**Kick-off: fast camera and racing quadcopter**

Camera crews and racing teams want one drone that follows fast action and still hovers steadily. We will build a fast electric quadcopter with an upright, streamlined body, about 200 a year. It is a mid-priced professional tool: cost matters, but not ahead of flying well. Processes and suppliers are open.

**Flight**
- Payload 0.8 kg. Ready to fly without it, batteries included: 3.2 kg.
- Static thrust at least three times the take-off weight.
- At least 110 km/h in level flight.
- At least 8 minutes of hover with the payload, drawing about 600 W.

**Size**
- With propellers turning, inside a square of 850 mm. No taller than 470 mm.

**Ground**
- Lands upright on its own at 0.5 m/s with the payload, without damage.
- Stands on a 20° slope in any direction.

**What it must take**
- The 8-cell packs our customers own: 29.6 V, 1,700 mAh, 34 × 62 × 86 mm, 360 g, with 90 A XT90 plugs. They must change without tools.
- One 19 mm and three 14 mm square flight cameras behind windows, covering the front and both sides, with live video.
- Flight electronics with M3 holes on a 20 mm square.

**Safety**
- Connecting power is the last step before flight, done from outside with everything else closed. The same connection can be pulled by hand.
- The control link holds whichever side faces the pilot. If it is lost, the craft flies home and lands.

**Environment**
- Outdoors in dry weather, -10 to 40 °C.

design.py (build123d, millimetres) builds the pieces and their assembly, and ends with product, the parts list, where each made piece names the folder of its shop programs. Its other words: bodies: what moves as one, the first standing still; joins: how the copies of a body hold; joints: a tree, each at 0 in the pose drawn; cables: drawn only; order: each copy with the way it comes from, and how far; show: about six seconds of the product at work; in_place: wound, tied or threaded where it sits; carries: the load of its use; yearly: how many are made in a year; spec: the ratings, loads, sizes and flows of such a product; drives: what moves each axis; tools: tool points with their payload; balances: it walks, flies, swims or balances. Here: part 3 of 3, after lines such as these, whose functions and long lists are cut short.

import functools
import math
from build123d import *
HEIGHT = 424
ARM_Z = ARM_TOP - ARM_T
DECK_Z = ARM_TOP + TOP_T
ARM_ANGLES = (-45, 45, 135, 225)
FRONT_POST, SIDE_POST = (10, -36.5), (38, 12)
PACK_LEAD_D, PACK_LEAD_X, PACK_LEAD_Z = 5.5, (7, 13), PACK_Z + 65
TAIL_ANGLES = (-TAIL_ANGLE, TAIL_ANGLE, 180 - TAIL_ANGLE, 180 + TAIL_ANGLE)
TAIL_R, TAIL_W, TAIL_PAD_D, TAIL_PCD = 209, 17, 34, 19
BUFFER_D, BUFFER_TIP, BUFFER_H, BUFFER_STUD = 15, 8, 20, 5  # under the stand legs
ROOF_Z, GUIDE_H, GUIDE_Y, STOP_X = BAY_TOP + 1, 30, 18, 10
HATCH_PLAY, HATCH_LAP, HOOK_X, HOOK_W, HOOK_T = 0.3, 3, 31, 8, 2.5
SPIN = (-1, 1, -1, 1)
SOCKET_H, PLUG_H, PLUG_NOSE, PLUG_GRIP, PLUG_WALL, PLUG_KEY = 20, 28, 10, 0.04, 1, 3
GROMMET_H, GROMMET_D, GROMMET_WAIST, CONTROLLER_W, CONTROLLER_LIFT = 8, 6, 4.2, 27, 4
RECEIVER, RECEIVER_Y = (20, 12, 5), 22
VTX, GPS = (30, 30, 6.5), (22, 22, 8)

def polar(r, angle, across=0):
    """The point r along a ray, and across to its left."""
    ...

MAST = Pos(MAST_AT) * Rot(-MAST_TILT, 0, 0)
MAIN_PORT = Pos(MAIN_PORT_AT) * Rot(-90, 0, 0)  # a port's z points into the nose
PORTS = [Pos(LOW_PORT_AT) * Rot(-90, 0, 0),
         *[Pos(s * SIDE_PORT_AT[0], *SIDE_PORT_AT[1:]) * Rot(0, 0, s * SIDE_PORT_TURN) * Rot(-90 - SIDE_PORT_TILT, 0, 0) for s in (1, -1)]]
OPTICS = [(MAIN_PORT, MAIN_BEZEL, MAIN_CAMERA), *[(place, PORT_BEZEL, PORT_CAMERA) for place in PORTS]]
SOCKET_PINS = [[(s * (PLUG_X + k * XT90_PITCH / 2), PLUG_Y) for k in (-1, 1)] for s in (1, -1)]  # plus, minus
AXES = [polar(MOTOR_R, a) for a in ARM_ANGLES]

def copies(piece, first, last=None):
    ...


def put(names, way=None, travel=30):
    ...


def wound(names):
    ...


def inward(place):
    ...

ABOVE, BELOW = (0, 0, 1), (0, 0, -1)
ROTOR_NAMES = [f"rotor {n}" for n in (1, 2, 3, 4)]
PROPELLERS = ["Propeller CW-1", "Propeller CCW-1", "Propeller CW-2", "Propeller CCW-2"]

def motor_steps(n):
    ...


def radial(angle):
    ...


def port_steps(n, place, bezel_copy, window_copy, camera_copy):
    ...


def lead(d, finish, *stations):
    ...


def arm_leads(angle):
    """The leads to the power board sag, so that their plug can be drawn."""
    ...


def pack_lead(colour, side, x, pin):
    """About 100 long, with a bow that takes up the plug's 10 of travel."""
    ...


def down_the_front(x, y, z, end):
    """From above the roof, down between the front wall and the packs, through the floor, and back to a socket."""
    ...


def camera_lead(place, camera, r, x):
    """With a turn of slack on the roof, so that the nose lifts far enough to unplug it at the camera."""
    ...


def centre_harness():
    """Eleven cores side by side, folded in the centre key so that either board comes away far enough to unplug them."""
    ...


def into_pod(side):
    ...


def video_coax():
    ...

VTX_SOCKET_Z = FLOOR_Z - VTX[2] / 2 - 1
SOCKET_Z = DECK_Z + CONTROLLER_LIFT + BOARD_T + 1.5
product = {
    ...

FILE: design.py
    # Pack rail: two 8S packs in parallel, 29.6 V, 20 A in hover, 160 A at full thrust and 180 A at the controllers' limit; each has 10 AWG leads and a 90 A XT90-S plug.
    # The packs are bare cells, kept as a pair and charged together off the craft on a balancer, so that they meet within 0.2 V; the flight controller watches their voltage by the speed controllers' telemetry.
    # Each pack's plus passes an ideal diode of two transistors on the power board. A comparator there reports a larger difference through the centre harness's fifth signal core, and the flight controller
    # then refuses to arm. The comparator and the diodes' drivers aren't drawn.
    # There is no main fuse, whose opening would drop the craft: each arm has a 60 A fuse of its own, and the regulator a 2 A one.
    # Motors: a 60 A speed controller each, limited to 45 A, on two 14 AWG leads and an XT60I plug; three 16 AWG phase leads with an MR60 plug come from the stator. No brakes or encoders; the controllers' motor braking is set to off, since the pack diodes let no current back.
    # 5 V rail: the power board's step-down regulator, 2 A of 3.5, through the centre harness to the flight controller, and on to receiver, satellite module and video transmitter.
    # Throttle and telemetry: flight controller, centre harness, power board, the XT60I's signal pin, one twisted pair to each speed controller. The video transmitter feeds the four cameras.
    # Stop: the radio's arming switch cuts all four drives. The battery plugs, which cut everything, stand in the open behind the body: they go in last, with the hatch shut, and are pulled by hand.
    # Lost link: the receiver has an antenna on each side. If both fail, the craft holds its height, flies home by satellite and compass, lands and then disarms; with no fix it sinks and lands where it is.
    # Every lead ends in a keyed plug; the small JST GH and coaxial plugs aren't drawn, and the cores of signal pairs, camera, satellite and video leads are drawn as one
    "cables": [
        *[cable for angle in ARM_ANGLES for cable in arm_leads(angle)],
        *[pack_lead(colour, side, x, pin) for side, pins in zip((1, -1), SOCKET_PINS) for colour, x, pin in zip(("red", "black"), PACK_LEAD_X, pins)],
        *centre_harness(),
        *[lead(0.8, f"{colour} rubber", ((k, CONTROLLER_W / 2, SOCKET_Z), (0, 1, 0)), ((k, RECEIVER_Y, DECK_Z + RECEIVER[2]), (0, 1, -0.7)))
          for k, colour in enumerate(("red", "black", "white", "yellow"), -2)],
        lead(2, "white rubber", ((-VTX[0] / 2, 0, VTX_SOCKET_Z), (-1, 0, 0)), ((-27, 0, (VTX_SOCKET_Z + SOCKET_Z) / 2), BELOW), ((-CONTROLLER_W / 2, 0, SOCKET_Z), (1, 0, 0))),
        lead(1.8, "black rubber", (tuple((MAST * Pos(-GPS[0] / 2, 0, 2)).position), (-1, 0, 0)), ((-21, 10, ROOF_Z + 16), (0, -1, -1)), ((-19, -22, ROOF_Z + 5), (0.4, -1, 0)),
             *down_the_front(-3, FRONT_POST[1] - 1, SOCKET_Z, -CONTROLLER_W / 2)),
        video_coax(), into_pod(1), into_pod(-1),
        *[camera_lead(place, camera, r, x) for (place, _, camera), r, x in zip(OPTICS, (11, 9, 15, 13), (2, -2, 4, -4))],
    ],
    "order": [
        put(["Bottom plate-1"]), put(copies("Press nut M4", 1, 4), BELOW, 10), put(copies("Payload post", 1, 4), BELOW), put(copies("Button screw M3x12", 17, 20), ABOVE),
        put(["Video antenna-1"], BELOW, 15), put(["Centre key-1"], ABOVE), *[put([arm], ABOVE) for arm in copies("Arm", 1, 4)],
        put(copies("Antenna pod", 1, 2), ABOVE), put(["Receiver antenna-1"], (-1, 0, 0), 15), put(["Receiver antenna-2"], (1, 0, 0), 15),
        {"group": "deck", "steps": [put(["Top plate-1"]), put(copies("Press nut M3", 1, 6), BELOW, 10), put(copies("Short post", 1, 4), ABOVE), put(copies("Button screw M3x8", 3, 6), BELOW)]},
        put(["@deck"], ABOVE), put(copies("Screw M4x16", 1, 4) + copies("Screw M4x20", 1, 4) + copies("Screw M3x16", 1, 4), ABOVE),
        put(["Brace ring-1"], ABOVE, 60), put(copies("Button screw M4x12", 1, 4), ABOVE),
        *[step for n in (1, 2, 3, 4) for step in motor_steps(n)],
        put(copies("Outer brace", 1, 4), ABOVE), put(copies("Screw M4x20", 5, 12), ABOVE),
        {"group": "power", "steps": [put(["Power board-1"]), put(copies("Pack diode", 1, 4), ABOVE), put(copies("Battery socket", 1, 2), ABOVE), put(copies("Arm socket", 1, 4), BELOW)]},
        put(copies("Board spacer", 1, 5), BELOW), put(["@power"], BELOW, 110), put(["Board guard-1"], BELOW, 80), put(copies("Button screw M3x25", 1, 5), BELOW),
        put(copies("Controller pad", 1, 4), BELOW), *[put([f"Speed controller-{n}", f"Speed controller board-{n}"], BELOW) for n in (1, 2, 3, 4)],
        *[put([f"{plug}-{n}"], radial(angle), 10) for n, angle in enumerate(ARM_ANGLES, 1) for plug in ("Arm plug", "Motor plug")],
        {"put": copies("Cable tie", 1, 8), "in_place": "tied"}, wound(copies("Arm wrap", 1, 4)),
        {"group": "shelf", "steps": [put(["Payload shelf-1"]), put(["Payload pad-1"], ABOVE), wound(["Payload strap-1"]), wound(["Payload cross strap-1"])]},
        put(["@shelf"], BELOW), put(copies("Button screw M3x10", 5, 8), BELOW),
        {"group": "controller", "steps": [put(["Flight controller-1"]), put(copies("Grommet", 1, 4), BELOW, 10)]},
        put(["@controller"], ABOVE, 50), put(copies("Button screw M3x12", 1, 4), ABOVE), put(["Receiver-1"], ABOVE, 50),
        {"group": "floor", "steps": [put(["Battery floor-1"]), put(copies("Press nut M3", 7, 10), ABOVE, 10), put(copies("Pack pad", 1, 4), ABOVE, 10),
                                     put(["Video transmitter-1"], BELOW), put(copies("Button screw M3x10", 1, 4), BELOW)]},
        put(["@floor"], ABOVE), put(copies("Button screw M3x8", 7, 10), ABOVE),
        {"group": "tail bulkhead", "steps": [put(["Tail bulkhead-1"]), put(copies("Press nut M3", 11, 18), BELOW, 10)]},
        {"group": "tail", "steps": [put(["Lower shell-1"]), put(copies("Insert M3", 1, 8), ABOVE, 10), put(["@tail bulkhead"], ABOVE, 150), put(copies("Button screw M3x8", 11, 14), ABOVE, 150),
                                    *[put([f"Tail arm-{n}"], radial(angle), 60) for n, angle in enumerate(TAIL_ANGLES, 1)], put(copies("Button screw M3x12", 5, 12), ABOVE, 160),
                                    put(["Tail brace-1"], (1, 0, 0), 60), put(["Tail brace-2"], (-1, 0, 0), 60), put(copies("Button screw M3x8", 15, 18), ABOVE, 150),
                                    put(copies("Countersunk screw M3x8", 1, 4), ABOVE), put(copies("Stand leg", 1, 4), BELOW, 10), put(copies("Tail foot", 1, 4), BELOW, 10),
                                    wound(copies("Tail wrap", 1, 4))]},
        put(["@tail"], BELOW, 100), put(copies("Button screw M3x8", 19, 22), BELOW, 15),
        {"group": "upper shell", "steps": [put(["Upper shell-1"]), put(["Insert M3-11"], (0, 1, 0), 10), put(["Satellite module-1"], inward(MAST), 15)]},
        put(["@upper shell"], ABOVE, 60), put(copies("Button screw M3x8", 1, 2) + copies("Button screw M3x12", 13, 16), ABOVE, 15),
        {"group": "nose", "steps": [put(["Nose cap-1"]), put(copies("Insert M3", 9, 10), (0, 1, 0), 10), *port_steps(1, MAIN_PORT, "Main bezel-1", "Lens window-1", "Main camera-1"),
                                    *[step for k, place in enumerate(PORTS, 1) for step in port_steps(k + 1, place, f"Port bezel-{k}", f"Port window-{k}", f"Port camera-{k}")]]},
        put(["@nose"], ABOVE, 50), put(copies("Button screw M3x6", 5, 6), (0, 1, 0), 15),
        put(PROPELLERS, BELOW), put(copies("Cone washer", 1, 4), BELOW), put(copies("Propeller nut", 1, 4), BELOW),
        # From here on as before each flight, by hand, with the craft dead until the last step
        put(copies("Battery pack", 1, 2), (0, 1, 0), 80), wound(copies("Battery strap", 1, 2)),
        {"put": ["Battery hatch-1"], "path": [[0, 0, HATCH_LAP + 0.5], [0, 30, 0]]}, put(["Thumb screw-1"], (0, 1, 0), 10),
        *[{"put": [f"Battery plug-{n}"], "path": [[0, 0, PLUG_NOSE + 3.5], [0, 22, 0], [side * 26, 0, 0], [0, 0, 150]]} for n, side in ((1, 1), (2, -1))],
    ],
    "show": [{"move": {name: spin * 360 * n for name, spin, n in zip(ROTOR_NAMES, SPIN, turns)}, "seconds": 1.5, "steady": True}
             for turns in ((1, 1, 1, 1), (4, 4, 4, 4), (6, 8, 8, 6), (10, 10, 12, 8))],
    "spec": {"grams": 3200, "size": [None, None, HEIGHT], "volts": 29.6, "watts": 600,
             "loads": [*[{"on": f"Arm-{k + 1}", "newtons": 42, "way": [0, 0, 1], "at": [x, y, ARM_Z]} for k, (x, y) in enumerate(AXES)],  # full thrust
                       *[{"on": f"Stand leg-{k + 1}", "newtons": 40, "way": [0, 0, 1], "at": [*polar(TAIL_R, a), BUFFER_H]} for k, a in enumerate(TAIL_ANGLES)]]},
}
